We build welding equipment for small metalworking firms. They have orders for short runs of steel parts and too few welders, so we want to offer them a compact robotic welding cell that arrives complete.

1. Work: parts 200 to 700 mm long and up to 400 mm across, turned while they are welded. Part and fixture weigh up to 1,250 N, with their centre of mass up to 100 mm off the turning axis. Half a turn within 2 s.
2. Fixtures centre on a 50 mm spigot and use M12 screws on a 320 mm circle. Flat work, up to 5,000 N, is held by existing clamps for 28 mm holes on a 100 mm grid in 25 mm plate.
3. Robot: six axes, 7 kg at an ISO 9409-1-31.5-4-M5 flange, returning to a point within 0.1 mm. MIG/MAG at 400 A.
4. Every drive must be repairable with parts from the open market, without a robot maker.
5. Space: 2.7 m wide, 2.6 m deep and 2.6 m high over everything that projects.
6. Moving: at most 1,800 kg, by crane or on forks 150 x 60 mm, 650 mm over the outside, 1,200 mm long.
7. Loading by hand over an edge no higher than 1,050 mm, and by overhead crane through a clear 1,200 x 800 mm.
8. Guarding to ISO 13857. Powered guards press with 150 N at most; opening plus closing takes 20 s at most. Arc light, spatter and fume stay inside; extraction hose 152 mm.
9. Supply: 400 V three-phase with neutral, 40 A, for 22 kW; air at 6 bar.
10. Volume 120 a year. Making cost 60,000 euros each; special tooling 60,000 euros in all.
11. We machine, cut, form, weld and paint metal and work plastics; suppliers nearby cast, forge, mould, extrude, stamp and grind, and sell drives and controls.

## Design

Three requirements pull against each other: a crane must come in from above, a person from the front, and during welding both ways must be shut, inside 2.6 m of height. I settle that first, then the arm.

**Where the guard goes when it is open**

I put the table top at 910 mm, a comfortable loading height. The front has to close from there to about 2,040 mm, some 1,130 mm. A single panel that sinks out of the way has only 900 mm between the floor and the table's edge, so it can't hide there. One that parks overhead would end near 3.2 m, over the limit. So the front door telescopes: an inner leaf rises 567 mm and two ropes over sheaves on it lift the outer door twice as far, 1,134 mm. The front posts stop at 900 mm and nothing stands in the loader's way.

One electric cylinder drives the leaf. Each rope carries about 200 N, and both falls of both ropes hang on the leaf, so the cylinder needs 4 x 200 N plus about 470 N for the leaf: 1,270 N of its 1,500 N. Load cells at the rope ends stop the drive at 60 N deviation per rope, 120 N in all. Two arresters on their own lines catch the door if a rope breaks. Nothing yet catches the leaf, with the door on it, if the cylinder fails: it needs a spring-closed brake that grips one of the frame's lift rails as soon as the load cells feel the ropes slacken. The leaf's blocks already use that rail from end to end, so it must be made longer; the brake's size, stopping distance and room have to be worked out. The roof slides back 880 mm and the side doors 850 mm, by hand on profile rails.

Between the raised door's top and the roof, a slot of 173 mm would stay open. A header of folded sheet, welded between the top beams, closes it: it lies 28 mm above the door, so that no finger is caught, and ends 4 mm under the roof's front edge. Fixed to the roof instead, it would have to slide past camera, catch, arm and hose, and the crane would gain hardly any room.

**Placing arm and work**

Hanging the arm from the roof would give it a good view of the work, but it would sit in the crane's opening. I stand it on a deck behind the table instead, its foot at 1,172 mm and 685 mm behind the turning axis. The space under the deck then takes the power source, wire and feeder.

The work turns between a faceplate and a tailstock, 375 mm above the table. From faceplate to centre point is 844 mm with the quill back, and the carriage travels 700 mm. The column's front face is 238 mm behind the axis, so 476 mm can swing. The fixture needs 1,250 N x 0.1 m = 125 N·m; a 2.4 N·m servo through a 121:1 cycloidal reducer at 80 % gives 230 N·m. At 150 degrees a second, half a turn takes 1.2 s plus about 0.1 s to get up to speed.

The tailstock rides on a 101.6 x 177.8 mm tube cantilevered from the column. That leaves the front and top free, where a second column would take up table and have to be moved for each length of part. With 400 N across the centre, bending and twist of the tube move it by less than 0.1 mm. A 25 mm air cylinder at 6 bar pushes the quill with 290 N.

**An arm that carries its own cables**

Repair without a robot maker means our own arm, built from frameless servo kits, strain wave gears, brakes and encoders that, but for three gears, anyone can buy. Strain wave gears have practically no backlash, which the 0.1 mm asks for. The links are 440 and 420 mm long with a 35 mm offset, so the wrist centre reaches 911 mm from the first axis; the wire tip lies 387 mm beyond the flange.

At J2 a motor in line with its gear would end 193 mm from the arm's middle plane. Laid beside the joint and driving by belt, it fits under a cover 104 mm out. J3 and J5 are built the same way, as forks: the gear sits in one cheek, and a hollow trunnion in the other lets the cables through. J1 and J4 are in line with hollow gears.

With the arm stretched out and 7 kg, centred in the flange's face, on top of the torch:

- J2 holds about 97 N·m of arm plus 7 x 9.81 x 0.94 = 65, so 162 N·m. The long motor gives 1.6 x 1.5 x 100 x 0.75 = 180, and the size 32 gear is rated at 178.
- J3 holds about 32 + 34 = 66 N·m against the gear's 87.
- J4 and J5 see 5.5 N·m from the payload and about 5 from the torch, against 16.6. J6 turns the torch's offset, about 3 N·m, against 9.4.
- J1 carries no weight in its turning direction. Its bearing sees about 175 N·m of tilt at rest against 258. In motion the amplifier limits J2 to 240 N·m, but the arm's thrust at J2, 173 mm above the gear's face, tilts that bearing too: the sum may pass 258 and has to be worked out.

The looms of J2 to J6 run up a guard tube in J1. At each fork those that go on lie as a loose spiral in the cover, which winds and unwinds like a clock spring. The torch's hose hangs from a spring balancer.

**Making 120 a year**

The tooling limit decides the castings. Die-casting dies for six links and three covers would use it up several times over, so these are sand-cast in A356, with walls of about 5 mm and mostly 1.5 degrees of draft, and machined where gears and bearings sit. Shafts are turned from C45, housings from 6061.

The cell itself needs only welding jigs: sawn S235 tube, laser-cut and folded DC01 sheet, MAG-welded. Welding moves things, so the arm's pad, the column and the tailstock beam are finished on their own and set on 1 mm peelable shims. The table top is S355, faced and bored after welding.

**Keeping 400 A out of the bearings**

Return current would go to earth through the reducer. A phenolic disc, insulating bushes and two zirconia dowels isolate the faceplate, and a carbon brush takes the current from its back. The tailstock and the torch have phenolic insulators of their own; the table has its own return cable.

**Assembly and service**

The frame is welded and painted first. Then come table, welding set and cabinet, the finished arm lowered onto two dowels, the positioner likewise, and last the guards and console. Each fork opens by four screws per cover. The wire spool is changed through the rear wall, and the spatter tray pulls out to the right.

**Against the brief**

- Part size: met, 144 to 844 mm between faceplate and centre for 200 to 700, 476 mm swing for 400. Torque met, 230 against 125 N·m; half a turn in about 1.3 s of 2, met. A 700 mm part also loads the reducer's bearings with about 1,250 N x 0.4 m = 500 N·m, to be confirmed with its supplier.
- Fixture and clamp patterns: met, 50 mm bore, M12 on 320 mm; 28 mm holes at 100 mm in 25 mm plate. Table load of 5,000 N: to be tested.
- Six axes and 7 kg at the ISO flange: met at rest by the sums above for a load centred at the flange, with only a tenth to spare at J2. Full speed with 7 kg, returning within 0.1 mm, and torch access to every seam: to be tested.
- 400 A: met by the ratings of power source, torch and brush, but not shown for the return cables. Each, of 70 mm², carries it all when its side is welded, too much without pauses: work out the duty or thicken them.
- Repair from the open market: met for motors, brakes, encoders, belts and bearings. Missed in part for the gears: those of J2, J3 and J6 are catalogue gearing with an output bearing built in to order, so spares must be kept. Catalogue units with their own bearings would meet it, but need bigger joints: do you want those, or are spares enough?
- Space: met, 2.38 m wide with console and handles, 2.36 m deep, 2.33 m high to the beacon, within 2.7, 2.6 and 2.6.
- Mass: adding up the pieces gives about 1,555 kg, under 1,800; the first cell must be weighed.
- Forks: met. The tunnels are 364 mm wide and 102 mm high, and the door is notched for them. The centre of mass lies about 0.94 m behind the door's face, so the truck must be rated for the cell at that distance. Crane: met, with two 1.5 t eyes that carry 0.78 t each, 1.1 t with slings at 45 degrees. They stand at different depths so that the line between them passes over the centre of mass; the price is some twist in the frame while it hangs, not yet worked out.
- Loading edge: met, 910 mm of 1,050. Crane opening: met, about 1,420 x 875 mm for 1,200 x 800, between the header and the open roof. The left lifting ring must be folded down before the roof can pass.
- Guard force: 120 N for the outer door by the load cells' setting; the inner leaf relies on its safety edges alone. Both to be tested. Time: met, about 18 s of 20 for both ways, including 30 mm/s over the last 150 mm of each.
- Keeping light and fume inside: missed at the roof and the table's ends. Shut, it ends 24 mm in front of the top cross beam and 17 mm higher than the seal bar. Light from an arc on the turning axis climbs 932 mm over 500 to that rear edge, so it passes some 80 mm above the seal bar and out; a little also gets straight out at the front corners, under the ends of the roof's runners. A strip of sheet on the seal bar must reach some 60 mm forward under the roof, clear of the catch tab, and each top beam needs a screen in front of the runner; their shape has to be worked out. Light and spatter also get out through the holes in the table's top and the lower row in its end ribs, under the side sills; a sheet must cover that row. At the front, the header stops direct light: it climbs 759 mm over 480 to clear the raised door's back edge, so it crosses the 28 mm gap and strikes the header within 18 mm; 110 mm of the header lie over the door. Scattered light and fume can still find that gap, and those under the roof's runners, 36 mm high in front of the rails. What the screens leave is to be tested with the arc burning. Through the 28 mm gap ISO 13857 asks for 850 mm; the amplifier's safe limits keep the arm only 600 mm back above 1,800 mm. That is missed: the gap must be screened to 20 mm, without trapping fingers, then validated. The hose fits the 152.4 mm spigot.
- Supply: 22 kW draws 32 A, or 35 A at a power factor of 0.9, if it is spread evenly over the phases. The 230 V circuits load single phases: by the breakers, one may carry 25 + 16 = 41 A. The servo amplifier's draw must be worked out or limited, and the 40 A limit tested. Air: met, the quill needs 6 bar.
- Cost: not costed, nor are patterns and jigs; quotes must show each sum under its 60,000 euros. Sand casting, sheet and tube without dies, and only two motor frame sizes in the arm serve it.

One more trade-off: the faceplate's screws grip with about 660 N·m, less than the drive's 700 N·m peak, so the dowels take the rest.

The model that follows still lacks the leaf's brake and the screens at the roof's rear edge and front corners, over the door and at the table's ends. No cell should be built for use until all are in. The gears stay as drawn until you have chosen.

design.py (build123d, millimetres) builds the pieces and their assembly, and ends with product, the parts list, where each made piece names the folder of its shop programs. Its other words: bodies: what moves as one, the first standing still; joins: how the copies of a body hold; joints: a tree, each at 0 in the pose drawn; stops: copies that meet at the end of a range; couples: gears, screws, belts and cables; cables: drawn only; order: each copy with the way it comes from, and how far; show: about six seconds of the product at work; carries: the load of its use; yearly: how many are made in a year; spec: the ratings, loads, sizes and flows of such a product; drives: what moves each axis; tools: tool points with their payload. Part 1 of 8:

FILE: design.py
"""Compact robotic welding cell: six-axis arm, turning positioner with tailstock, telescoping front door."""
import math
from bisect import bisect
from dataclasses import dataclass, replace
from functools import cache
from itertools import accumulate

from build123d import *


# ---------------------------------------------------------------- sizes: arm
ARM_Y, ARM_Z = 1285, 1172  # middle of the arm's foot
J2_OUT, J2_UP, UPPER_ARM, ELBOW_OFFSET, FOREARM, WRIST = 50, 330, 440, 35, 420, 80
LEAN, DROOP = 14, 17.5  # upper arm from plumb, forearm from level
WALL, DRAFT, STOCK, CAST_R = 5, 1.5, 2, 3  # of the sand castings
PILOT, NOSE = 3, 4  # a gear's output sits so deep in its link, and stands so far out of its case
FIT, PRESS, RING_FIT = 0.04, 0.02, 0.01  # play of a pilot, interference of a press fit and of a bearing's ring
FLAT, BELT_SET = 0.5, 1  # depth of a driving flat, travel of a motor that tensions its belt
RING_SLIP, WAVE_HEIGHT = 0.01, 1  # play of a motor's rear bearing in its H7 seat, fitted height of the wave washer behind it
GASKET, GASKET_GAP, COVER_WALL = 1, 0.85, 4
CORE_PRINT, OUTPUT_THREAD, TURRET_BORE, FOREARM_BORE = 12, 13, 40, 32
END_THREAD = 1.7  # depth of the thread in a gear's input hub, times its size
DOWEL_SLIP, DOWEL_DEEP = 0.03, 8  # play of a dowel in the piece that lifts off it, and the depth of its hole in a gear's output
SEAL_W, SEAL_RING, TUBE_PRESS, TUBE_SHOULDER = 4, 6, 0.03, 2  # of a gear's inner seals and of its guard tube's seat
TUBE_OUT, TUBE_BUSH = 5, (5, 4, 2.5)  # a guard tube stands so far out of its motor; its end bush: how much wider, seat and lip
HUB_PLAY, FLAT_PLAY, HEAD_SINK = 0.03, 0.02, 0.2  # of a hub that slides onto its shaft; a countersunk head lies so far under a round face
SLACK_COIL = (24, 125, 10, 9)  # of the looms in the forearm: radius, first x, step and number of sixths of a turn
CLIP_WALL, CLIP_TAB, CLIP_SLANT = 1.5, 0.8, 40  # of a loom clip; the looms pass it at this angle to the cheek
CUP_WALL, CUP_FLOOR = 0.8, 2  # of a flexspline
LARGE_WASHER = {5: (5.3, 15, 1), 8: (8.4, 24, 2)}  # ISO 7093


@dataclass(frozen=True)
class Motor:
    """A frameless servo kit in its housing. The flange's face is z = 0, the shaft points to +z."""
    flange: float
    flange_t: float
    circle: float
    screw: float
    body: float
    stator: float
    stator_bore: float
    stack: float
    bearing: tuple  # bore, outside, width
    lip: float
    seat: float  # of the magnet ring
    shaft_out: float
    shaft_bore: float
    brake: tuple  # diameter, length
    encoder: float
    rear_circle: float
    rear_screw: tuple
    spigot: float
    tail: float  # the winding's own lead, to the socket on the encoder
    cable: float  # the loom from there on
    plug: tuple
    press: float = 0  # interference of the brake's hub on the shaft
    collar: float = 0  # of the end shield, behind the housing
    shield_screw: tuple = ()  # three hold the end shield, through the housing's wall
    set_screw: tuple = ()  # of a pulley
    end_screw: tuple = ()  # of an input shaft
    wave: tuple = ()  # the wave washer's free height, and its newtons as fitted

    journal = property(lambda m: m.bearing[0] + RING_FIT)
    flat = property(lambda m: m.bearing[0] / 2 - FLAT)
    rear_seat = property(lambda m: m.bearing[1] + RING_SLIP)
    stator_z = property(lambda m: -m.lip - m.bearing[2] - 1.5)
    shield_z = property(lambda m: m.stator_z - m.stack - 1.5)
    washer_z = property(lambda m: m.shield_z - m.bearing[2] - WAVE_HEIGHT)
    housing_z = property(lambda m: m.brake_z + m.collar)
    brake_z = property(lambda m: m.shield_z - m.bearing[2] - 2)
    encoder_z = property(lambda m: m.brake_z - m.brake[1])
    end_z = property(lambda m: m.encoder_z - m.encoder)


@dataclass(frozen=True)
class Gear:
    """A reducer with its output bearing. The output's face is z = 0, the input side is +z."""
    flange: float
    flange_t: float
    circle: float
    screw: float
    count: int
    body: float
    length: float
    output: float
    out_circle: float
    out_screw: float
    out_count: int
    dowel: tuple  # diameter and length of the two that drive the link
    motor: Motor
    back: float  # wall of the case on the input side
    hollow: float = 0  # seat of the guard tube
    tube: tuple = ()  # the guard tube's stock: diameter, wall
    sleeve: float = 0  # the output's own hollow shaft, hardened and ground, on which the inner seal runs
    dowel_play: float = 0.06  # in the output's holes; its pilot centres the link
    cup: tuple = ()  # of a built-in type: the flexspline's diameter and length, the width of its teeth, and the case's bore round it

    way = property(lambda g: g.tube[0] - 2 * g.tube[1])


@dataclass(frozen=True)
class Fork:
    """A belt-driven joint between two cheeks. Its axis is z, its motor lies toward -x."""
    gear: Gear
    half: float  # of the inner link
    pad: float  # under gear and trunnion
    seam: float  # under the cover
    crown: float  # height of the cover
    radii: tuple  # round the joint and round the motor
    rim: float
    centres: float
    teeth: tuple  # motor and gear pulleys
    pitch: float
    bearing: tuple
    screws: tuple  # of the cover: size, length, seat
    spots: tuple
    boss: float = 0  # under the motor; it lifts the belt over the gear's flange

    gap = property(lambda f: f.half + 2)
    motor_pad = property(lambda f: f.pad + f.boss)
    face = property(lambda f: f.pad + f.gear.flange_t - f.gear.length)
    web = property(lambda f: f.face - f.gear.out_screw - 1)


@dataclass(frozen=True)
class ServiceLoop:
    """The looms that cross a fork lie as a spiral in its far cover, which opens and closes as the joint turns. Heights count from the fork's middle."""
    looms: tuple  # by their motors, in their order round the bundle
    bundle: float
    clocked: float
    eighths: int  # of a turn
    heights: tuple  # at its outer and its inner end
    inner: float  # radius at its inner end
    dive: tuple  # radius and height at each further eighth, into the trunnion and onto the axis


LARGE = Motor(84, 6, 75, 4, 66, 60, 38, 50, (25, 37, 7), 2, 28.5, 16, 22, (58, 14), 8, 50, (3, 30), 38, 4, 5, (21, 9, 9), 0.03, 1.5, (3, 8), (4, 5), (5, 30), (1.8, 60))  # 1.27 N m
LONG = replace(LARGE, stack=64)  # 1.6 N m
SMALL = Motor(62, 4, 54, 3, 42, 38, 24, 22, (17, 23, 4), 1.5, 18.8, 11, 14, (38, 12), 7, 31, (2.5, 25), 28, 3, 4, (15, 7, 8), 0.02, 1, (2, 6), (3, 3), (3, 20), (1.7, 25))  # 0.24 N m
HOLLOW_25 = Gear(110, 10, 102, 4, 12, 94, 37, 78, 52, 6, 6, (6, 14), LARGE, 9, 20, (20.637, 1), 24)  # top hat type, 204 N m peak, tilting moment 258 N m
# Built-in types: the gearing of the CSG-32 and CSG-25 component sets. The circular spline is the flange, and a sleeve round the cup holds the output bearing.
GEAR_32 = Gear(110, 14, 100, 5, 8, 90, 62, 74, 60, 6, 8, (6, 14), LONG, 6, cup=(82, 38, 14, 86))  # 178 N m rated, 433 peak
GEAR_25 = Gear(93, 14.5, 82, 5, 6, 72, 52, 60, 48, 5, 8, (5, 14), LARGE, 6, cup=(64, 30, 10, 66))  # 87 N m rated, 204 peak
HOLLOW_17 = Gear(80, 6, 73, 3, 6, 66, 32.5, 54, 40, 4, 4, (4, 12), SMALL, 7, 12.5, (12.7, 0.6), 16)  # top hat type, 54 N m peak, tilting moment 124 N m
GEAR_17 = Gear(80, 6, 73, 3, 6, 63, 19, 48, 40, 4, 4, (4, 8), SMALL, 5)  # flat type, 37 N m peak
WRIST_GEAR_L, WRIST_GEAR_CASE = 26.5, 20
ISO_PILOT, ISO_CIRCLE, ISO_BORE, ISO_DOWEL = 40, 31.5, 20, 5  # ISO 9409-1-31.5-4-M5
SHOULDER = Fork(GEAR_32, 60, 72, 82, 21, (62, 50), 6, 149.8, (40, 60), 3, (60, 78, 10), (4, 20, 9), ((-42, 48), (-120, 42)), 3)
ELBOW = Fork(GEAR_25, 56, 68, 80, 23, (54, 52), 6, 168, (40, 40), 3, (50, 65, 7), (4, 20, 9), ((-40, 44), (-132, 42)), 4.5)
BEND = Fork(GEAR_17, 31, 41, 50, 11, (46, 42), 4.5, 150, (40, 40), 2, (40, 52, 7), (3, 12, 5), ((-34, 37), (-128, 34)))
SHOULDER_SLANT, ELBOW_SLANT = 52, -2  # of the cheeks on their links
SERVICE_LOOPS = {
    SHOULDER: ServiceLoop((3, 5, 6, 4), 11, -30, 10, (90, 92), 29, ((26, 89), (18, 72), (0, 51))),
    ELBOW: ServiceLoop((4, 5, 6), 9, -60, 12, (86, 93), 26, ((25, 90), (15, 77), (0, 62))),
    BEND: ServiceLoop((6,), 4, 0, 11, (51, 54), 18, ((14, 48), (10, 37), (0, 29)))}

FOOT, FOOT_T, FOOT_HOLES, TOWER, BASE_H, J1_DECK = 190, 14, 160, (160, 150), 152, 120
SOCKET_BOX, SOCKET_WINDOW, SOCKET_PLATE, SOCKET_Z = (122, 112, 122), (80, 72), (106, 98, 4.76), 67
TURRET_Z, TURRET_WEB, TURRET_TOP, HATCH = 154, 166, 256, 62
FOOT_DOWELS = (55, 80)  # and the one opposite
STOP_R, STOP_BUFFER, STOP_LUG, STOP_RIB = 87, (20, 12), (22, 14), 11  # a buffer under the turret meets a rib on the base at J1's 170 degrees
ELBOW_FRONT, J4_DECK, FOREARM_REAR, FOREARM_WEB, CROTCH_HATCH = 86, 58.5, 88, 98, 50
NECK, NECK_D, WRIST_R = 49.5, 62, 38
FOREARM_BOSS, FOREARM_DIMPLE, UPPER_ARM_BOSSES = (290, 22, 54, 18), (186, 36, 42), (91, 173)  # along, length, top, width; along, across, floor; along

# Rows of the lofted links: along, two edges across, two edges along the joint's axis, fullness.
TURRET_ROWS = [(148, -73, 73, -73, 73, 2), (170, -74, 76, -73, 73, 2.1), (195, -68, 84, -73, 73, 3), (220, -54, 84, -72, 72, 3.5), (246, -34, 72, -70, 70, 4)]
UPPER_ARM_ROWS = [(10, -54, 54, -57, 57, 3.8), (90, -54, 54, -57, 57, 3.4), (150, -52, 52, -57, 57, 3.2), (195, -52, 52, -58, 58, 3.4),
                  (240, -50, 53, -74, 74, 4), (275, -38, 52, -75, 75, 4.5), (311, -25, 40, -72, 72, 4.5)]
ELBOW_ROWS = [(-56, -8, 68, -46, 46, 3.5), (-32, -22, 86, -52, 52, 4), (0, -28, 89, -54, 54, 4.5), (45, -25, 88, -54, 54, 4.5), (92, -17, 87, -53, 53, 4)]
FOREARM_ROWS = [(82, -51, 51, -52, 52, 4), (135, -51, 51, -52, 52, 4), (200, -48, 48, -49, 49, 4), (260, -44, 44, -46, 46, 4.2), (342, -41, 41, -43, 43, 4.5)]

DISC_D, DISC_T, DISC_BORE = 100, 23, 10  # insulating flange of the torch
DISC_BEVEL = 12  # on its back, to pass the forearm at the ends of J5
STEM, STEM_UP, STEM_END, TORCH_CLAMP, TORCH_CLAMP_AT = (31.75, 22.225), 33, 100, (38.1, 26, 44.45), 78  # sections of stock flat bar
TORCH_UP, NECK_START, NECK_R, NECK_BEND, NOZZLE = 138, 245, 85, 52, 100

# ---------------------------------------------------------------- sizes: cell
# Tubes are (width, height, wall); tube and plate have the nearest inch sizes of the shop's stock
SKIN, THIN, SHEET, PLATE, THICK, HEAVY, SLAB, PAD_T = 1.21, 1.52, 1.9, 3.04, 6.35, 9.53, 12.7, 19.05
FOOT_PLATE, FOOT_STOCK, SEAT_PLATE, TABLE_T, TABLE_STOCK = 15, 15.88, 18, 25, 25.4  # faced from the next thicker plate
SHIM = 1  # under each screw of the arm's pad, the column and the beam: it takes up what welding has moved
SIDE_BEAM, RUNNER, SKID, CROSS = (101.6, 127, 3.2), (101.6, 25.4, 2.1), (152.4, 101.6, 3.2), (101.6, 50.8, 3.2)
POST, LEG, TOP_CROSS, LIGHT_TUBE = (88.9, 88.9, 3.2), (76.2, 76.2, 3.2), (101.6, 101.6, 4.8), (50.8, 50.8, 2.1)
RAIL_BEAM, FRONT_POST, TOP_BEAM = (*POST[:2], THICK), (*LEG[:2], THICK), (*TOP_CROSS[:2], THICK)  # walls that take an M6 thread
REAR_CROSS, SEAL_BAR, FLAT_TUBE = (*TOP_CROSS[:2], 3.2), (25.4, 25.4, 2.1), (50.8, 25.4, 2.1)
HALF, REAR, BASE_TOP, MID_Y, TOP_Z = 860, 2070, 152.4, 1175, 2073  # of the frame
SKID_X, SKID_Y, TOP_ENDS, RAIL_BEAM_Z, BEARER_X = 516, 145, (160, 2100), 1195, 110
RUNNER_Y, RUNNER_L, CORNER_PLATE, CORNER_PLATE_X = (260, 1165), 775, (80, 124), 790
FRONT_POST_TOP, WALL_FLANGE, PAD = 900, 20, (300, 320)
PAD_HOLES, PAD_BAR = (22, 202), (40, 216)  # along each deck bearer, and the bar inside it that takes their threads
FLOOR_T, FLOOR_BEARER, FLOOR_BEARER_Y = (PLATE, SHEET), (25.4, 50.8, 2.1), (1265, 1505, 1760)  # two lie under the welder's feet

TABLE, TABLE_Y, TABLE_Z, GRID, GRID_HOLE = (1500, 1000, 200), 650, 910, 100, 28  # welding table, system 28
LEG_X, LEG_Y, LEG_SCREW_X, RIB_X = 680, 252, 620, -GRID / 2  # the middle rib lies between two rows of holes
RETURN_LUG_AT = (50, 735)  # of the welding return, on the table's rear side
SILL_GAP, SILL_X, SILL_Z = 2, (855, 866), 805  # a side sill fills the gap between table and door: reach of its upper and lower leg
TRAY, TRAY_Z, TRAY_LAP = (1480, 698, 14), 692, 21  # catches what falls through the table, and pulls out to the right

DOOR, DOOR_Z, NOTCH, DOOR_WINDOW_Z = (1800, 900, 120), 10, (1116, 105, 45), 445
LEAF_STROKE, STILE, STILE_Z, LEAF_TOP = 567, (63.5, 50.8, 3.2), (60, 880), 715  # the leaf ends a finger's gap of 28 under the door's top
LIFT_RAIL, LIFT_RAIL_Z, LIFT_BLOCKS = 770, (130, 110), (50, 153)
LEAF_BAR, NUT_BAR, DOUBLER, DOUBLER_AT = (50.8, 50.8, 4.8), 20, (200, 388), (795, 216)
SKIN_ROW, SKIN_GROUP = (860, 31, 51, 6), ((734, 756), (40, 66))  # screws in the door's face: x, first z, pitch and count; then x and z
CORNER_STRIP, ROD_GUARD, ROD_GUARD_Z, LEAF_LIP = (60, 4.76), (68, 62), 240, 13  # close the leaf's corners, cover the rod, close the gap to the door
DOOR_EDGE, DOOR_SILL = (12, 15), 18  # the door's lowest 15 are red rubber, under a folded edge at this height and likewise in the notch
LEAF_EDGE, EDGE_DROP, BUMPER = (12, 18), 7, (70, 8)  # safety edges along the leaf's lower edges; safety bumpers under the sensor brackets
ROPE_SENSOR, ARRESTER, LUG_PITCH = (22, 50), (100, 44, 40), 56  # case, width and drum radius of a fall arrester; its line lies so far from the rope
SHEAVE_D, SHEAVE_Z, LUG_Z, LUG = 88, 767, (140, 200), (28, 80)
LIFT_Y, LIFT_TOP = 75, 815
SIDE_DOOR_Y, SIDE_DOOR_Z, SIDE_WINDOW, SIDE_STROKE, SIDE_RETURN, SIDE_LAP = (140, 1180), (810, 2155), (670, 1600), 850, 34, 18
SIDE_BLOCKS, UPPER_RAIL_Z, LOWER_RAIL_END = (300, 1120), 2112, 2090
FACE_SPOTS, DOOR_SLOT, DOOR_SLOT_AT = ((200, UPPER_RAIL_Z), (380, UPPER_RAIL_Z), (216, 1200), (1128, 1033)), (8, 20), (1135, 830)  # more screw heads, and a slot, in a side door's face
DOOR_STILE_Z, TONGUE, TONGUE_HOLE = (870, 2040), (16, 24), 19  # the tongue enters the front post
WINDOW, PANE, PANE_T, PANE_HOLE, FRAME_T = (600, 400), (680, 480), 3, 6, 4.76
ROOF, ROOF_Y, ROOF_SKIRT, ROOF_CHAMFER, ROOF_STROKE = (1530, 940), 630, 24, (40, 30), 880
ROOF_RAIL_X, ROOF_BLOCKS, ROOF_RUNNER = 790, (265, 505), 80
ROOF_SLOT, ROOF_SLOTS = (10, 26), (342, 376)  # in the side chamfers, from the roof's middle
CATCH, CATCH_TAB, CATCH_Y, CATCH_Z = (18, 20, 44), (16, 70), 200, 2142  # magnetic catches hold the roof shut and open
ROOF_ARM, ROOF_ARM_Y, ROOF_ARM_X, ROOF_ARM_Z = (38.1, 38.1, 3.2), 1020, (-924, -838), (1900, 2257)
RAIL, BLOCK, BLOCK_HOLES, RAIL_STOP, RAIL_PITCH = (23, 22), (84, 48, 36), 35, 8, 60  # profile rail size 25
HANDLE, HANDLE_AT, ROOF_HANDLE_Z, LOCK, LOCK_D = (132, 52, 20), (182, 975), 1980, (220, 840), 19
LOCK_L, LOCK_BOLT, LOCK_THROW, STRIKER = 42, 8, 12, (34, 30)  # these, and the right door's lock
BRACKET, BRACKET_T, BRACKET_Z, SENSOR_Y = (96, 110, 116), 4.76, 2058, 100
SENSOR, SENSOR_GAP, ROOF_SENSOR_Y = (18, 48), 4, 188  # M18 x 1
HEADER_Y, HEADER_GAP, HEADER_LIP = (10, 164), (28, 4), 15  # reach of the front header; its gaps to the raised door's top, for fingers, and to the roof
EYE_X, EYE_Y = 844, (1170, 685)  # left and right: the line between them passes over the centre of mass
BEACON_AT, SWITCH_Y, LIGHT_Y, CAMERA_AT = (836, 222), (335, 1020), (290, 930), (955, 2115)

WORK_Y, WORK_Z, FACEPLATE, FACE_X = 600, 1285, (460, 16), -479
COLUMN, COLUMN_X, COLUMN_Y, COLUMN_FOOT = (355.6, 203.2, THICK), -365, 838, ((-745, -320), (780, 1120))
HEAD, HEAD_X, HEAD_FACET, HEAD_ANGLE = (150, 364), (-715, -503), 196, 40  # reach before the axis, height
SERVO = Motor(80, 10, 90, 5, 80, 0, 0, 140, (19, 0, 0), 0, 0, 30, 0, (), 0, 0, (), 70, 0, 10, ())  # 750 W; its shaft slides into the reducer
CYCLOID = Gear(190, 15, 175, 8, 6, 160, 55, 130, 110, 8, 6, (12, 24), SERVO, 13, dowel_play=0)
CYCLOID_SEAT = CYCLOID.flange + 0.15
HEAD_BORE, HEAD_HATCH, HEAD_HATCH_X, HEAD_HATCH_LAP = 116, 210, 60, 20  # room for the motor; way to the motor's plug and the brush's cable
INSULATOR, BUSH_COLLAR, BRUSH_R, FACE_BORE, FIXTURE_CIRCLES = (140, 6), 1.6, 135, 50, (180, 320)
FACE_POCKET, FACE_CAP = (26, 10), (0.2, 1.6)  # round each of the faceplate's screws; its cap's depth under the face, and thickness
FACE_SLOT = 1  # the faceplate's second dowel hole is so much longer than wide, along the line of the dowels
BEAM, BEAM_Y, BEAM_END, BEAM_FLANGE = (101.6, 177.8, 7.938), 951, 585, (150, 250)
SLEEVE_L, SLEEVE_GAP, CARRIAGE_STROKE, LEVER_X = 140, 2, 700, 540
GUIDE_Z, GUIDE_SEAT, GUIDE_BLOCKS, TAIL_INSULATOR = 55, 0.4, 100, 3  # the carriage runs on two rails on ground seats behind the beam
TAIL_Y, TAIL_BODY, TAIL_X = (800, 750, 700), (150, 184, 60), 450  # arm end, packing block and body begin at these y
TAIL_TUBE, TAIL_END, TAIL_PACKING, TAIL_RIB, TAIL_CHANNEL, TAIL_NOTCH = (76.2, 88.9, 4.8), (88.9, 127), (76.2, 127), 120, (130, 12), (40, 106)
QUILL_HOUSING, QUILL_X, QUILL, QUILL_STROKE = (115, 82.55, 95.25), 405, (36, 28), 25
QUILL_BORE, QUILL_PLAY, QUILL_THREAD, QUILL_NOSE, MORSE_DRILL = 90, 0.05, 26, -8, 14.5
MORSE_2, FORCING_NUT = (17.78, 14.583, 64), (22, 36, 6)  # DIN 228 taper at its mouth, at its end, and its length; DIN 807 nut that draws the centre
PORT, PORT_BOSS, CHECK_VALVE, CHECK_PORTS = (9.728, 0.907, 7), 18, (14, 26), (8, 19)  # G1/8 ports; a check valve's body, and its line and pilot ports
QUILL_VENT, ROD_PITCH = 3.5, 1.25  # the rod of an ISO 6432 cylinder ends in M10 x 1.25

CABINET_X, CABINET_Y, CABINET_Z, CABINET_FEET = (-780, -380), (330, 975), 690, (-720, -420)
WELDER_X, WELDER_Y, WELDER_W, COOLER_H, WELDER_H, WELDER_FEET = (-790, -90), 1385, 270, 275, 775, (120, 600)
FEEDER_X, FEEDER_POST = (-925, -800), (-774.6, 1790, 560)
SPOOL_AT, CLEANER_AT, SPIGOT_AT, SPIGOT = (-250, 1950), (450, 1330), (-400, 1850), (152.4, 1.6)
SPOOL_OPENING, SPOOL_OPENING_Z = (420, 440), 400  # the spool is changed through the rear wall
HOSE, HOSE_HOLE, HOSE_HOLE_AT, BALANCER_X, SADDLE_Z = 28, 70, (-450, 1600), -330, 2015  # the hole passes both ends of the torch's hose package
CABLE_HOLE, DECK_HOLES = 40, ((0, 1590), (-735, 1265), (735, 1265))  # arm cable, switches, light
APRON_HOLE_X, INLET_X, INLET_Z, DUCT_Y = (-600, -540), (300, 380), 228, DECK_HOLES[2][1]
LARGE_WAY, MIDDLE_WAY, SMALL_WAY, FAN_CUT = 25, 14, 11, 92  # holes for bushes and for the filter fan
MAIN_SWITCH, MAIN_SWITCH_AT, MAIN_KNOB = (100, 140, 90), (1600, 700), 36  # in the right bay wall
AIR_UNITS, AIR_HOLE = ("Quill valve", "Air unit"), (1385, 420)  # on the outside of that wall, beside the main switch

CONSOLE_X, CONSOLE_Y, CONSOLE_YAW, CONSOLE_TUBE, CONSOLE_Z = 1212, 166, -15, 82.55, (540, 900)
DESK, DESK_X, DESK_Y, DESK_Z = (410, 190, 125), 20, -360, 790
PANEL_TILT, PANEL_AT, BUTTON_BOX, TABLET = 40, (-105, -165, 1015), (130, 250, 100), (175, 265)
BUTTON_PITCH, BUTTON_HOLE, CHEEK_X, CHEEK_END = (62, 58), 22.5, (-52, 49), 50
CONSOLE_BOARD, CONSOLE_BOARD_HOLES = (80, 60), (72, 52)
CRADLE, CRADLE_LIP, PENDANT_GRIP, ENABLING = (110, 140, 75), (50, 70, 4), (70, 100, 20), (74, 84, 60, 10)  # the pendant's back
CABINET_PLUG, BUTTON_PLUGS = (0, 20), [(8 * k - 28, -14) for k in range(8)]  # on the console board


# ---------------------------------------------------------------- features that many pieces share
CLEARANCE = {2: 2.4, 2.5: 2.9, 3: 3.4, 4: 4.5, 5: 5.5, 6: 6.6, 8: 9, 10: 11, 12: 13.5}
PITCH = {2: 0.4, 2.5: 0.45, 3: 0.5, 4: 0.7, 5: 0.8, 6: 1, 8: 1.25, 10: 1.5, 12: 1.75}
CAP_HEAD = {2.5: 4.5, 3: 5.5, 4: 7, 5: 8.5, 6: 10, 8: 13, 10: 16, 12: 18}
BUTTON_HEAD, SUNK_HEAD = {3: 5.7, 4: 7.6, 5: 9.5, 6: 10.5, 8: 14}, 2.24  # ISO 7380; ISO 10642, times the thread
CLINCH = {4: (5.4, 7.9, 2), 6: (8.7, 11, 4)}  # shank, body, height
UP, DOWN = (Align.CENTER, Align.CENTER, Align.MIN), (Align.CENTER, Align.CENTER, Align.MAX)
HERE, FLIP = Location(), Rot(180, 0, 0)
ADD, CUT = Mode.ADD, Mode.SUBTRACT


def facing(point, normal, x_dir=None):
    return Plane(point, x_dir=x_dir, z_dir=normal).location


def around(d, count, z=0, first=0):
    """Places on a bolt circle, not turned with it."""
    return [Pos(*Vector(d / 2, 0, z).rotate(Axis.Z, first + k * 360 / count)) for k in range(count)]


def corners(width, depth, z=0):
    return [Pos(x * width / 2, y * depth / 2, z) for x in (-1, 1) for y in (-1, 1)]


def flipped(places):
    return [at * FLIP for at in places]


class Screws:
    """Equal screws of one joint. Each place is the seat of a head, given in the frame."""
    joints = []

    def __init__(self, size, length, frame, places, button=False, sunk=False, headless=False):
        self.size, self.length, self.local = size, length, places
        self.places = [frame * at for at in places]
        kind = ("Button screw", "ISO7380") if button else ("Countersunk screw", "ISO10642") if sunk else ("Set screw", "ISO4026") if headless else ("Cap screw", "ISO4762")
        self.name, self.standard = (f"{word} M{size:g}x{length:g}" for word in kind)
        before = len(Screws.all_of(self.name))
        self.copies = [f"{self.name}-{before + k + 1}" for k in range(len(places))]
        Screws.joints.append(self)

    @staticmethod
    def all_of(name):
        return [at for joint in Screws.joints if joint.name == name for at in joint.places]

    def seen_from(self, frame):
        return [frame.inverse() * at for at in self.places] if frame else self.local


class Dowels:
    """ISO 2338 pins of one joint. Each place lies in the joint's face; the pin is pressed in below it."""
    joints = []

    def __init__(self, size, length, deep, frame, places, kind="Dowel"):
        self.size, self.length, self.deep, self.name = size, length, deep, f"{kind} {size:g}x{length:g}"
        self.places = [frame * at for at in places]
        before = len(Dowels.all_of(self.name))
        self.copies = [f"{self.name}-{before + k + 1}" for k in range(len(places))]
        Dowels.joints.append(self)

    @staticmethod
    def all_of(name):
        return [at * Pos(0, 0, -joint.deep) for joint in Dowels.joints if joint.name == name for at in joint.places]

    def seen_from(self, frame):
        return [frame.inverse() * at for at in self.places]


def holes(places, d, depth, above=0):
    with Locations(*[at * Pos(0, 0, above) for at in places]):
        Cylinder(d / 2, depth + above, align=DOWN, mode=CUT)


def clear(screws, frame=None, counterbore=0):
    """Clearance holes for a joint, in the piece that lies at frame."""
    holes(screws.seen_from(frame), CLEARANCE[screws.size], screws.length)
    if counterbore:
        holes(screws.seen_from(frame), CAP_HEAD[screws.size] + 1, 0, above=counterbore)


def washer_places(screws):
    return [at * Pos(0, 0, -LARGE_WASHER[screws.size][2]) for at in screws.places]


def washer_seats(screws, frame, depth):
    """Counterbores for a joint's large washers."""
    holes([frame.inverse() * at for at in washer_places(screws)], LARGE_WASHER[screws.size][1] + 1, 0, above=depth)


def tap(screws, frame=None, deeper=0):
    holes(screws.seen_from(frame), screws.size, screws.length + round(0.8 * screws.size) + deeper)


def press_holes(dowels, frame, depth=0, under=0):
    holes(dowels.seen_from(frame), dowels.size - under, depth or dowels.deep + 2)


def slip_holes(dowels, frame, depth=0):
    holes(flipped(dowels.seen_from(frame)), dowels.size + DOWEL_SLIP, depth or dowels.length - dowels.deep + 2)


def disc(d, z0, z1, at=HERE, mode=ADD):
    with Locations(at * Pos(0, 0, min(z0, z1))):
        Cylinder(d / 2, abs(z1 - z0), align=UP, mode=mode)


def cone(d, z0, z1, at=HERE, mode=ADD, draft=DRAFT):
    """d at z0, narrowing toward z1."""
    with Locations(at * Pos(0, 0, z0) * (HERE if z1 > z0 else FLIP)):
        Cone(d / 2, d / 2 - abs(z1 - z0) * math.tan(math.radians(draft)), abs(z1 - z0), align=UP, mode=mode)


def seat(d, z0, z1, at=HERE, lead=0.5):
    """A bore from its mouth z0 to z1, with a lead-in."""
    disc(d, z0, z1, at, CUT)
    cone(d + 2 * lead, z0, z0 + math.copysign(lead, z1 - z0), at, CUT, draft=45)


def block(x, y, z, mode=ADD, round_=0, along=Axis.Z):
    box = Solid.make_box(x[1] - x[0], y[1] - y[0], z[1] - z[0], Plane((x[0], y[0], z[0])))
    add(box.fillet(round_, box.edges().filter_by(along)) if round_ else box, mode=mode)


def outline(points, radius=0):
    with BuildSketch(mode=Mode.PRIVATE) as sketch:
        Polygon(*points, align=None)
        if radius:
            fillet(sketch.vertices(), radius)
    return sketch.sketch.face()


def rectangle(width, depth, radius=0):
    return outline([(-width / 2, -depth / 2), (width / 2, -depth / 2), (width / 2, depth / 2), (-width / 2, depth / 2)], radius)


def prism(face, z0, z1, at=HERE, mode=ADD, taper=0):
    face = at * Pos(0, 0, z0) * face
    way = Plane(at).z_dir * math.copysign(1, z1 - z0)
    extrude(face if face.normal_at().dot(way) > 0 else -face, abs(z1 - z0), taper=taper, mode=mode)


def turn(profile, at=HERE, mode=ADD):
    """A body of revolution about z through (diameter, z) points."""
    section = Plane.XZ * outline([(d / 2, z) for d, z in profile])
    revolve(at * section, Axis(at), mode=mode)


def ring(inside, outside, z0, z1):
    with BuildPart() as part:
        disc(outside, z0, z1)
        if inside:
            disc(inside, z0, z1, mode=CUT)
    return part.part


def two_circles(r1, r2, centres):
    """The outline round a circle r1 at the origin and a circle r2 at x = -centres."""
    nx = (r2 - r1) / centres
    ny = math.sqrt(1 - nx * nx)
    a, b = (r1 * nx, r1 * ny), (r2 * nx - centres, r2 * ny)
    c, d = (b[0], -b[1]), (a[0], -a[1])
    return Face(Wire([Edge.make_line(a, b), Edge.make_three_point_arc(b, (-centres - r2, 0), c), Edge.make_line(c, d), Edge.make_three_point_arc(d, (r1, 0), a)]))


# ---------------------------------------------------------------- lofted bodies
def section(x, y0, y1, z0, z1, n, slope):
    """The outline across X at x. n: 2 an ellipse, 6 nearly square. Both halves lean in from z = 0 by slope, the draft."""
    y, half, edges = (y0 + y1) / 2, (y1 - y0) / 2, []
    for high in (z1, z0):
        lean = min(slope * abs(high), 0.6 * half)
        turns = [k * math.pi / 400 for k in range(401)]
        rise = [abs(math.sin(t)) ** (2 / n) if 0 < k < 400 else 0 for k, t in enumerate(turns)]
        fine = [Vector(x, y + (half - lean * r) * math.copysign(abs(math.cos(t)) ** (2 / n), math.cos(t)), high * r) for t, r in zip(turns, rise)]
        run = [0, *accumulate((b - a).length for a, b in zip(fine, fine[1:]))]
        spots = [(bisect(run, s := run[-1] * k / 12) - 1, s) for k in range(1, 12)]
        points = [fine[0], *(fine[i] + (fine[i + 1] - fine[i]) * ((s - run[i]) / (run[i + 1] - run[i])) for i, s in spots), fine[-1]]
        ways = [Vector(0, -lean, way * high).normalized() * (run[-1] / 12) for way in (1, -1)]
        edges.append(Edge.make_spline(points, ways, parameters=list(range(13)), scale=False))
    return Wire(edges)


def even(rows, count=18):
    """Rows at even steps, on curves that pass through the given ones and never overshoot them."""
    steps = [math.hypot(b[0] - a[0], max(abs(v - u) for u, v in zip(a[1:5], b[1:5]))) for a, b in zip(rows, rows[1:])]
    rates = [[(v - u) / h for u, v in zip(a, b)] for a, b, h in zip(rows, rows[1:], steps)]
    slopes = [rates[0], *([2 * p * q / (p + q) if p * q > 0 else 0 for p, q in zip(a, b)] for a, b in zip(rates, rates[1:])), rates[-1]]
    out = []
    for i in range(count):
        s, k = i * sum(steps) / (count - 1), 0
        while k < len(steps) - 1 and s > steps[k]:
            s, k = s - steps[k], k + 1
        t, h = s / steps[k], steps[k]
        out.append([(1 + 2 * t) * (1 - t) ** 2 * a + t * (1 - t) ** 2 * h * p + t * t * (3 - 2 * t) * b + t * t * (t - 1) * h * q
                    for a, b, p, q in zip(rows[k], rows[k + 1], slopes[k], slopes[k + 1])])
    return out


def body(rows, wall=0, at=Plane.XY):
    """A smooth solid along X through rows (x, y0, y1, z0, z1, n); with wall, the room inside it."""
    def slope(k, i):
        a, b = rows[max(k - 1, 0)], rows[min(k + 1, len(rows) - 1)]
        return (b[i] - a[i]) / (b[0] - a[0])
    inset = [(r[0], *(r[i] + wall * math.hypot(1, slope(k, i)) * (1 if i % 2 else -1) for i in range(1, 5)), r[5]) for k, r in enumerate(rows)]
    return Solid.make_loft([at * section(*r, math.tan(math.radians(2 * DRAFT))) for r in even(inset)])


def hollow(rows, wall, x=(-500, 500), y=(-500, 500), z=(-500, 500), at=Plane.XY):
    """The room in a lofted body, between flat inner walls, with its corners rounded."""
    with BuildPart() as room:
        add(body(rows, wall, at))
        block(x, y, z, Mode.INTERSECT)
        fillet(room.faces().filter_by(GeomType.PLANE).edges(), CAST_R)
    return room.part


def drafted(face, half, at=HERE, mode=ADD, draft=DRAFT):
    """A prism that narrows from the parting z = 0 to both sides."""
    with BuildPart(mode=Mode.PRIVATE) as both:
        for side in (1, -1):
            prism(face, 0, side * half, taper=draft)
    add(at * both.part, mode=mode)


# ---------------------------------------------------------------- frames and screwed joints: arm
# The links lie along their own x; z is the axis of J2, J3 and J5 and the pull of their moulds.
ALONG_X, ALONG_Y = Rot(0, 90, 0), Rot(-90, 0, 0)
BASE_AT = Location((0, ARM_Y, ARM_Z), (0, 0, -90))
TURRET_AT = BASE_AT * Rot(90, 0, 0)
UPPER_AT = TURRET_AT * Location((J2_OUT, J2_UP, 0), (0, 0, 90 - LEAN))
ELBOW_AT = UPPER_AT * Location((UPPER_ARM, 0, 0), (0, 0, LEAN - 90 - DROOP))
FOREARM_AT = ELBOW_AT * Pos(0, ELBOW_OFFSET, 0)
WRIST_AT = FOREARM_AT * Pos(FOREARM, 0, 0)
FLANGE_AT = WRIST_AT * Pos(WRIST, 0, 0) * ALONG_X
FORK_ON_LINK = {SHOULDER: Location((J2_OUT, J2_UP, 0), (0, 0, SHOULDER_SLANT)), ELBOW: Location((UPPER_ARM, 0, 0), (0, 0, ELBOW_SLANT)), BEND: Pos(FOREARM, 0, 0)}
FORK_AT = {SHOULDER: TURRET_AT * FORK_ON_LINK[SHOULDER], ELBOW: UPPER_AT * FORK_ON_LINK[ELBOW], BEND: FOREARM_AT * FORK_ON_LINK[BEND]}
INNER_AT = {SHOULDER: UPPER_AT, ELBOW: ELBOW_AT, BEND: WRIST_AT}
FORKS = {2: SHOULDER, 3: ELBOW, 5: BEND}
J4_AXIS = Pos(0, ELBOW_OFFSET, 0) * ALONG_X

GEARS = {1: HOLLOW_25, 2: GEAR_32, 3: GEAR_25, 4: HOLLOW_17, 5: GEAR_17}
GEAR_AT = {1: BASE_AT * Pos(0, 0, J1_DECK + HOLLOW_25.length) * FLIP, 4: ELBOW_AT * J4_AXIS * Pos(0, 0, J4_DECK + HOLLOW_17.length) * FLIP, 6: FLANGE_AT * FLIP}
GEAR_AT |= {j: FORK_AT[f] * Pos(0, 0, f.face) for j, f in FORKS.items()}
OUTPUT_AT = GEAR_AT | {j: INNER_AT[f] * Pos(0, 0, f.face) for j, f in FORKS.items()}
MOTORS = {1: LARGE, 2: LONG, 3: LARGE, 4: SMALL, 5: SMALL, 6: SMALL}
MOTOR_AT = {j: GEAR_AT[j] * Pos(0, 0, length) * FLIP for j, length in ((1, HOLLOW_25.length), (4, HOLLOW_17.length), (6, WRIST_GEAR_L))}
MOTOR_AT |= {j: FORK_AT[f] * Pos(-f.centres, 0, f.motor_pad + f.gear.motor.flange_t) * Rot(0, 0, 90 * (f is SHOULDER)) for j, f in FORKS.items()}
LARGE_AT, SMALL_AT = [MOTOR_AT[j] for j in (1, 3)], [MOTOR_AT[j] for j in (4, 5, 6)]
LARGE_REAR_AT = [MOTOR_AT[j] * Pos(0, 0, LARGE.stack - MOTORS[j].stack) for j in (1, 2, 3)]  # from its end shield on, the long motor is a large one
COVERS_AT = {f: [FORK_AT[f] * side * Pos(0, 0, f.seam + GASKET_GAP) for side in (HERE, FLIP)] for f in FORKS.values()}
TRUNNION_AT = {f: FORK_AT[f] * FLIP * Pos(0, 0, f.pad) for f in FORKS.values()}
TRUNNION_T = {SHOULDER: 6, ELBOW: 6, BEND: 3}
CLIP_AT = {f: TRUNNION_AT[f] * Location((-f.gear.circle / 2, 0, TRUNNION_T[f]), (0, 0, CLIP_SLANT)) for f in FORKS.values()}
SUPPORT_AT = {f: FORK_AT[f] * FLIP * Pos(0, 0, f.half - 1 - f.bearing[2]) for f in FORKS.values()}
PULLEY_Z, PULLEY_FLANGE = dict.fromkeys((LARGE, LONG), (5, 16)) | {SMALL: (3, 11)}, 1  # on the motor's shaft
BELT_AT = {f: FORK_AT[f] * Pos(0, 0, f.motor_pad + f.gear.motor.flange_t) for f in FORKS.values()}
# The gear's pulley is turned over, so the belt runs between its flange and that of the motor's pulley.
DRIVEN_AT = {f: BELT_AT[f] * Pos(0, 0, sum(PULLEY_Z[f.gear.motor]) + PULLEY_FLANGE) * FLIP for f in FORKS.values()}
STOP_AT = BASE_AT * Pos(STOP_R, 0, TURRET_Z) * FLIP
SOCKET_AT = BASE_AT * facing((-SOCKET_BOX[0], 0, SOCKET_Z), (-1, 0, 0), (0, -1, 0))
BASE_BOARD, BASE_BOARD_HOLES, BASE_BOARD_UP, STANDOFF, STANDOFF_HOLE, BOARD_T = (76, 32), (68, 24), 18, 10, 4.2, 1.6
BRAKE_PLUGS = [(-21, 9.5), *((10 * j - 35, -10) for j in MOTORS)]  # the supply, then each brake
BASE_BOARD_AT = SOCKET_AT * Pos(0, BASE_BOARD_UP, SOCKET_PLATE[2] - STANDOFF) * Rot(0, 180, 0)
RECEPTACLE, RECEPTACLE_FLANGE, RECEPTACLE_HOLES, PLUG_L = (60, 35), (93, 43, 3.5), (83, 32), 100  # rectangular connector of size 10 B
RECEPTACLE_AT = Pos(0, -17, SOCKET_PLATE[2])
DISC_PILOT = 3
TORCH_AT = FLANGE_AT * Pos(0, TORCH_UP, 0)


def case_circle(g):
    return around(g.circle, g.count)


def output_circle(g, z=0):
    return around(g.out_circle, g.out_count, z, 180 / g.out_count)

def motor_circle(m, z=0):
    return around(m.circle, 4, z, 45)


def lead_place(m, z):
    return Pos(0, -m.rear_circle / 2, z)


def shield_spots(m):
    """On the housing's outside, between the rear screws and the lead."""
    return [Rot(0, 0, angle) * facing(((m.body - FIT) / 2 - HEAD_SINK, 0, m.shield_z - m.shield_screw[0]), (1, 0, 0)) for angle in (60, 180, 300)]


def set_screw_spot(m):
    """In a pulley, under the roots of its teeth, with its tip on the shaft's flat."""
    return facing((-m.flat - m.set_screw[1], 0, (sum(PULLEY_Z[m]) + PULLEY_FLANGE) / 2), (-1, 0, 0))


def wave_z(length, m):
    return length - m.shaft_out - 1


def hub_floor(g):
    """Of the blind bore in a belt-driven gear's input hub; the end screw's thread lies under it."""
    return max(wave_z(g.length, g.motor), 2 * g.motor.end_screw[0] + 3.5)


def cover_spots(f, z=0):
    return [Pos(x, side * y, z) for x, y in f.spots for side in (1, -1)]


def clip_width(f):
    return CAP_HEAD[f.gear.screw] + 3.5


def clip_eye(f):
    """In a loom clip, whose screw is the z axis; the looms pass along x."""
    r = SERVICE_LOOPS[f].bundle / 2 + CLIP_WALL
    return Pos(0, CAP_HEAD[f.gear.screw] / 2 + 1 + r, r)


def trunnion_spots(f):
    """The screw toward the motor also holds the loom clip."""
    return [at * Pos(0, 0, CLIP_TAB * (k == 3)) for k, at in enumerate(around(f.gear.circle, 6, TRUNNION_T[f]))]


def raised(places, z):
    return [Pos(0, 0, z) * at for at in places]


REAR_SCREWS = {j: Screws(*m.rear_screw, MOTOR_AT[j], flipped(around(m.rear_circle, 3, m.end_z, 90))) for j, m in MOTORS.items()}
SHIELD_SCREWS = {j: Screws(*m.shield_screw, MOTOR_AT[j], shield_spots(m), sunk=True) for j, m in MOTORS.items()}
SET_SCREWS = {j: [Screws(*MOTORS[j].set_screw, at, [set_screw_spot(MOTORS[j])], headless=True) for at in (MOTOR_AT[j], DRIVEN_AT[f])] for j, f in FORKS.items()}
END_SCREWS = {j: Screws(d, length, GEAR_AT[j], [Pos(0, 0, hub_floor(GEARS[j]) - 1.2 * d + length)]) for j in FORKS for d, length in [MOTORS[j].end_screw]}
TUBE_END_AT = {j: MOTOR_AT[j] * Pos(0, 0, MOTORS[j].end_z - TUBE_OUT) * FLIP for j in (1, 4)}
CASE_SCREWS = {j: Screws(GEARS[j].screw, length, GEAR_AT[j], flipped(raised(case_circle(GEARS[j]), GEARS[j].length - GEARS[j].flange_t))) for j, length in ((1, 20), (4, 12))}
CASE_SCREWS |= {j: Screws(GEARS[j].screw, length, GEAR_AT[j], raised(case_circle(GEARS[j]), GEARS[j].length)) for j, length in ((2, 25), (3, 25), (5, 12))}
CASE_SCREWS[6] = Screws(3, 30, GEAR_AT[6], flipped(motor_circle(SMALL, WRIST_GEAR_L - WRIST_GEAR_CASE)))
OUTPUT_SCREWS = {j: Screws(GEARS[j].out_screw, length, OUTPUT_AT[j], flipped(output_circle(GEARS[j], -grip))) for j, length, grip in (
    (1, 20, TURRET_WEB - TURRET_Z - PILOT), (2, 16, SHOULDER.face - SHOULDER.web), (3, 16, ELBOW.face - ELBOW.web), (4, 16, FOREARM_WEB - FOREARM_REAR - PILOT), (5, 12, BEND.face - BEND.web))}
OUTPUT_DOWELS = {j: Dowels(*g.dowel, g.dowel[1] / 2, OUTPUT_AT[j], around(g.out_circle, 2)) for j, g in GEARS.items()}  # tight in the link, they slide into the gear
MOTOR_SCREWS = {j: Screws(MOTORS[j].screw, length, MOTOR_AT[j], flipped(motor_circle(MOTORS[j], -MOTORS[j].flange_t))) for j, length in ((1, 12), (4, 8))}
MOTOR_SCREWS |= {j: Screws(MOTORS[j].screw, length, MOTOR_AT[j], motor_circle(MOTORS[j])) for j, length in ((2, 16), (3, 16), (5, 12))}
TRUNNION_SCREWS = {f: Screws(f.gear.screw, length, TRUNNION_AT[f], trunnion_spots(f)) for f, length in ((SHOULDER, 16), (ELBOW, 16), (BEND, 10))}
COVER_SCREWS = {f: [Screws(*f.screws[:2], at, cover_spots(f, f.screws[2])) for at in COVERS_AT[f]] for f in FORKS.values()}
FOOT_SCREWS = Screws(10, 30, BASE_AT, corners(FOOT_HOLES, FOOT_HOLES, FOOT_T))
BASE_DOWELS = Dowels(8, 20, 10, BASE_AT, [Pos(s * FOOT_DOWELS[0], s * FOOT_DOWELS[1]) for s in (-1, 1)])
BUFFER_SCREW = Screws(10, 25, STOP_AT, [Pos(0, 0, STOP_BUFFER[1])])
SOCKET_SCREWS = Screws(4, 12, SOCKET_AT, corners(SOCKET_PLATE[0] - 13, SOCKET_PLATE[1] - 13, SOCKET_PLATE[2]))
RECEPTACLE_SCREWS = Screws(4, 8, SOCKET_AT, [RECEPTACLE_AT * at for at in corners(*RECEPTACLE_HOLES, RECEPTACLE_FLANGE[2])])
BASE_BOARD_SCREWS = Screws(3, 6, BASE_BOARD_AT, corners(*BASE_BOARD_HOLES, BOARD_T))
STEM_AT = FLANGE_AT * Pos(0, STEM_UP, DISC_T)
TORCH_CLAMP_PLACE = FLANGE_AT * Pos(0, STEM_UP + STEM[1] / 2, TORCH_CLAMP_AT) * ALONG_Y
DISC_SCREWS = Screws(5, 20, FLANGE_AT, around(ISO_CIRCLE, 4, 12, 45))
STEM_SCREWS = Screws(5, 25, FLANGE_AT, flipped([Pos(x, STEM_UP, 8) for x in (-9, 9)]))
TORCH_SCREWS = Screws(5, 55, TORCH_CLAMP_PLACE, flipped([Pos(0, y, -STEM[1]) for y in (-12, 12)]))
STEM_DOWELS = Dowels(4, 12, 6, STEM_AT, [Pos(0, y) for y in (-7, 7)])
TORCH_DOWELS = Dowels(4, 40, TORCH_CLAMP[1] + 7, TORCH_CLAMP_PLACE, [Pos(x, 0, TORCH_CLAMP[1]) for x in (-9, 9)])  # through the block, into stem and holder

# ---------------------------------------------------------------- frames and screwed joints: cell
EX, EY, EZ = Vector(1, 0, 0), Vector(0, 1, 0), Vector(0, 0, 1)
SIDES = (-1, 1)
SIDE_DOOR_X = HALF + BLOCK[2] + SHEET
LEAF_Y = SHEET + THICK + BLOCK[2]
LEAF_SHEET_Y, ROPE_Y = LEAF_Y - 2, [SHEET + THICK + LUG[0] / 2 + dy for dy in (0, SHEAVE_D)]
FRONT_Y = LEAF_Y + STILE[1] + BLOCK[2]
BEAM_X, POST_X, FRONT_POST_X = HALF - SIDE_BEAM[0] / 2, HALF - POST[0] / 2, HALF - LEG[0] / 2
FRONT_POST_Y, SIDE_BEAM_Y, REAR_POST_Y = FRONT_Y + LEG[1] / 2, FRONT_Y + LEG[1], REAR - POST[1] / 2
CROSS_Y = (LEG_Y, 2 * TABLE_Y - LEG_Y, REAR - CROSS[0] / 2)
BAY_Y, BAY = MID_Y + POST[1] / 2, REAR_POST_Y - MID_Y - POST[1]
SPAN, POST_SPAN = 2 * (HALF - SIDE_BEAM[0]), 2 * (HALF - POST[0])
DECK_Z, TOP, TABLE_BOTTOM = ARM_Z - SEAT_PLATE - SHIM, TOP_Z + TOP_BEAM[1], TABLE_Z - TABLE[2]
FLOOR_Z, REAR_FLOOR_Z = (BASE_TOP + t for t in FLOOR_T)
ROOF_Z = TOP + BLOCK[2] + THICK + ROOF_SKIRT + ROOF_CHAMFER[1]


def along_x(*point):
    return facing(point, EX, EY)


def along_y(*point):
    return facing(point, EY, -EX)


def on_side(side, y, z, x=HALF):
    """On the cell's outside: z outward, x toward the rear."""
    return facing((side * x, y, z), side * EX, EY)


def rail_holes(first, *used):
    """Those holes of a rail's pitch that take a screw."""
    return [Pos(first + k * RAIL_PITCH, 0, RAIL[1] - 10) for k in used]


def block_screws(blocks, length, grip, sunk=False):
    return Screws(6, length, HERE, [at * hole for at in blocks for hole in corners(BLOCK_HOLES, BLOCK_HOLES, BLOCK[2] + grip)], not sunk, sunk)


RUN_OUT = RAIL_STOP + BLOCK[0] / 2
UPPER_RAIL = SIDE_BLOCKS[1] - SIDE_BLOCKS[0] + SIDE_STROKE + 2 * RUN_OUT
LOWER_RAIL = LOWER_RAIL_END - SIDE_BLOCKS[1] + RUN_OUT
ROOF_RAIL = ROOF_BLOCKS[1] - ROOF_BLOCKS[0] + ROOF_STROKE + 2 * RUN_OUT
UPPER_RAIL_AT = [on_side(s, SIDE_BLOCKS[0] - RUN_OUT, UPPER_RAIL_Z) for s in SIDES]
LOWER_RAIL_AT = [on_side(s, SIDE_BLOCKS[1] - RUN_OUT, RAIL_BEAM_Z) for s in SIDES]
ROOF_RAIL_AT = [facing((s * ROOF_RAIL_X, ROOF_BLOCKS[0] - RUN_OUT, TOP), EZ, EY) for s in SIDES]
LIFT_RAIL_AT = [facing((s * FRONT_POST_X, y, z), -EY, EZ) for y, z in zip((FRONT_Y, LEAF_Y), LIFT_RAIL_Z) for s in SIDES]
SIDE_BLOCKS_AT = [[*(on_side(s, y, UPPER_RAIL_Z) for y in SIDE_BLOCKS), on_side(s, SIDE_BLOCKS[1], RAIL_BEAM_Z)] for s in SIDES]
ROOF_BLOCKS_AT = [facing((s * ROOF_RAIL_X, y, TOP), EZ, EY) for s in SIDES for y in ROOF_BLOCKS]
LIFT_BLOCKS_AT = [at * Pos(x, 0, 0) for at in LIFT_RAIL_AT for x in LIFT_BLOCKS]
UPPER_RAIL_SCREWS = [Screws(6, 20, at, rail_holes(50, 1, 6, 12, 17, 23, 28)) for at in UPPER_RAIL_AT]
LOWER_RAIL_SCREWS = [Screws(6, 20, at, rail_holes(50, 2, 6, 10, 14)) for at in LOWER_RAIL_AT]
ROOF_RAIL_SCREWS = [Screws(6, 20, at, rail_holes(50, 1, 5, 10, 15, 19)) for at in ROOF_RAIL_AT]
LIFT_RAIL_SCREWS = [Screws(6, length, at, rail_holes(41.5, 1, 4, 8, 11)) for at, length in zip(LIFT_RAIL_AT, (20, 20, 25, 25))]
SIDE_DOOR_SCREWS = [block_screws(blocks, 10, SHEET) for blocks in SIDE_BLOCKS_AT]
SPOT_SCREWS = [Screws(4, 6, HERE, [on_side(s, *spot, SIDE_DOOR_X) for spot in FACE_SPOTS], button=True) for s in SIDES]
ROOF_SCREWS = block_screws(ROOF_BLOCKS_AT, 16, THICK)
LEAF_SCREWS, DOUBLER_SCREWS = block_screws(LIFT_BLOCKS_AT[:4], 12, STILE[2]), block_screws(LIFT_BLOCKS_AT[4:], 16, THICK, sunk=True)
SKIN_SPOTS = [(SKIN_ROW[0], SKIN_ROW[1] + k * SKIN_ROW[2]) for k in range(SKIN_ROW[3])] + [(x, z) for x in SKIN_GROUP[0] for z in SKIN_GROUP[1]]
DOOR_SCREWS = Screws(5, 8, HERE, [facing((s * x, 0, z), -EY, EX) for s in SIDES for x, z in SKIN_SPOTS], button=True)

DOOR_AT = along_y(0, 0, 0)
SIDE_DOOR_AT = [facing((s * SIDE_DOOR_X, 0, 0), -s * EX, -s * EY) for s in SIDES]
WINDOW_AT = [DOOR_AT * Pos(0, DOOR_WINDOW_Z), *(at * Pos(-s * SIDE_WINDOW[0], SIDE_WINDOW[1]) for s, at in zip(SIDES, SIDE_DOOR_AT))]
WINDOW_HOLES = [Pos(x * (PANE[0] + WINDOW[0]) / 4, y * (PANE[1] + WINDOW[1]) / 4) for x in (-1, 0, 1) for y in (-1, 1)]
WINDOW_SCREWS = [Screws(4, 10, at, flipped(WINDOW_HOLES), button=True) for at in WINDOW_AT]
HANDLES_AT = [*(on_side(s, *HANDLE_AT, SIDE_DOOR_X) for s in SIDES), on_side(-1, ROOF_ARM_Y, ROOF_HANDLE_Z, ROOF_ARM[0] / 2 - ROOF_ARM_X[0])]
HANDLE_SCREWS = [Screws(6, 12, at, flipped([Pos(0, y * HANDLE[0] / 2, -grip) for y in SIDES]), button=True) for at, grip in zip(HANDLES_AT, (*[SHEET + FLAT_TUBE[2]] * 2, ROOF_ARM[2]))]
LOCK_AT = [on_side(s, *LOCK, SIDE_DOOR_X) for s in SIDES]
STRIKER_AT = [on_side(s, *LOCK, HALF - 18) for s in SIDES]
DOOR_STILE_AT = [facing((s * (SIDE_DOOR_X - SHEET - FLAT_TUBE[1] / 2), HANDLE_AT[0], DOOR_STILE_Z[0]), EZ, s * EY) for s in SIDES]
TONGUE_AT = [facing((s * FRONT_POST_X, SIDE_BEAM_Y, DOOR_STILE_Z[0] - THICK / 2), s * EZ, s * EX) for s in SIDES]
ROOF_AT = Pos(0, ROOF_Y, ROOF_Z) * FLIP
ROOF_RUNNER_AT = [Pos(s * (ROOF_RAIL_X - 12), ROOF_Y, TOP + BLOCK[2]) for s in SIDES]
STILE_AT = [Pos(s * FRONT_POST_X, LEAF_Y + STILE[1] / 2, STILE_Z[0]) for s in SIDES]
NUT_BAR_AT = [along_y(s * FRONT_POST_X, LEAF_Y + STILE[2], sum(STILE_Z) / 2) for s in SIDES]
DOUBLERS_AT = [facing((s * DOUBLER_AT[0], SHEET + THICK, DOUBLER_AT[1]), -EY, EX) for s in SIDES]
DOOR_FOOT, LEAF_FOOT = (NOTCH[0] / 2, DOOR[0] / 2 - 12), (NOTCH[0] / 2 + 10, FRONT_POST_X - STILE[0] / 2 - 4)
NOTCH_SPAN = (8 - NOTCH[0] / 2, NOTCH[0] / 2 - 8)
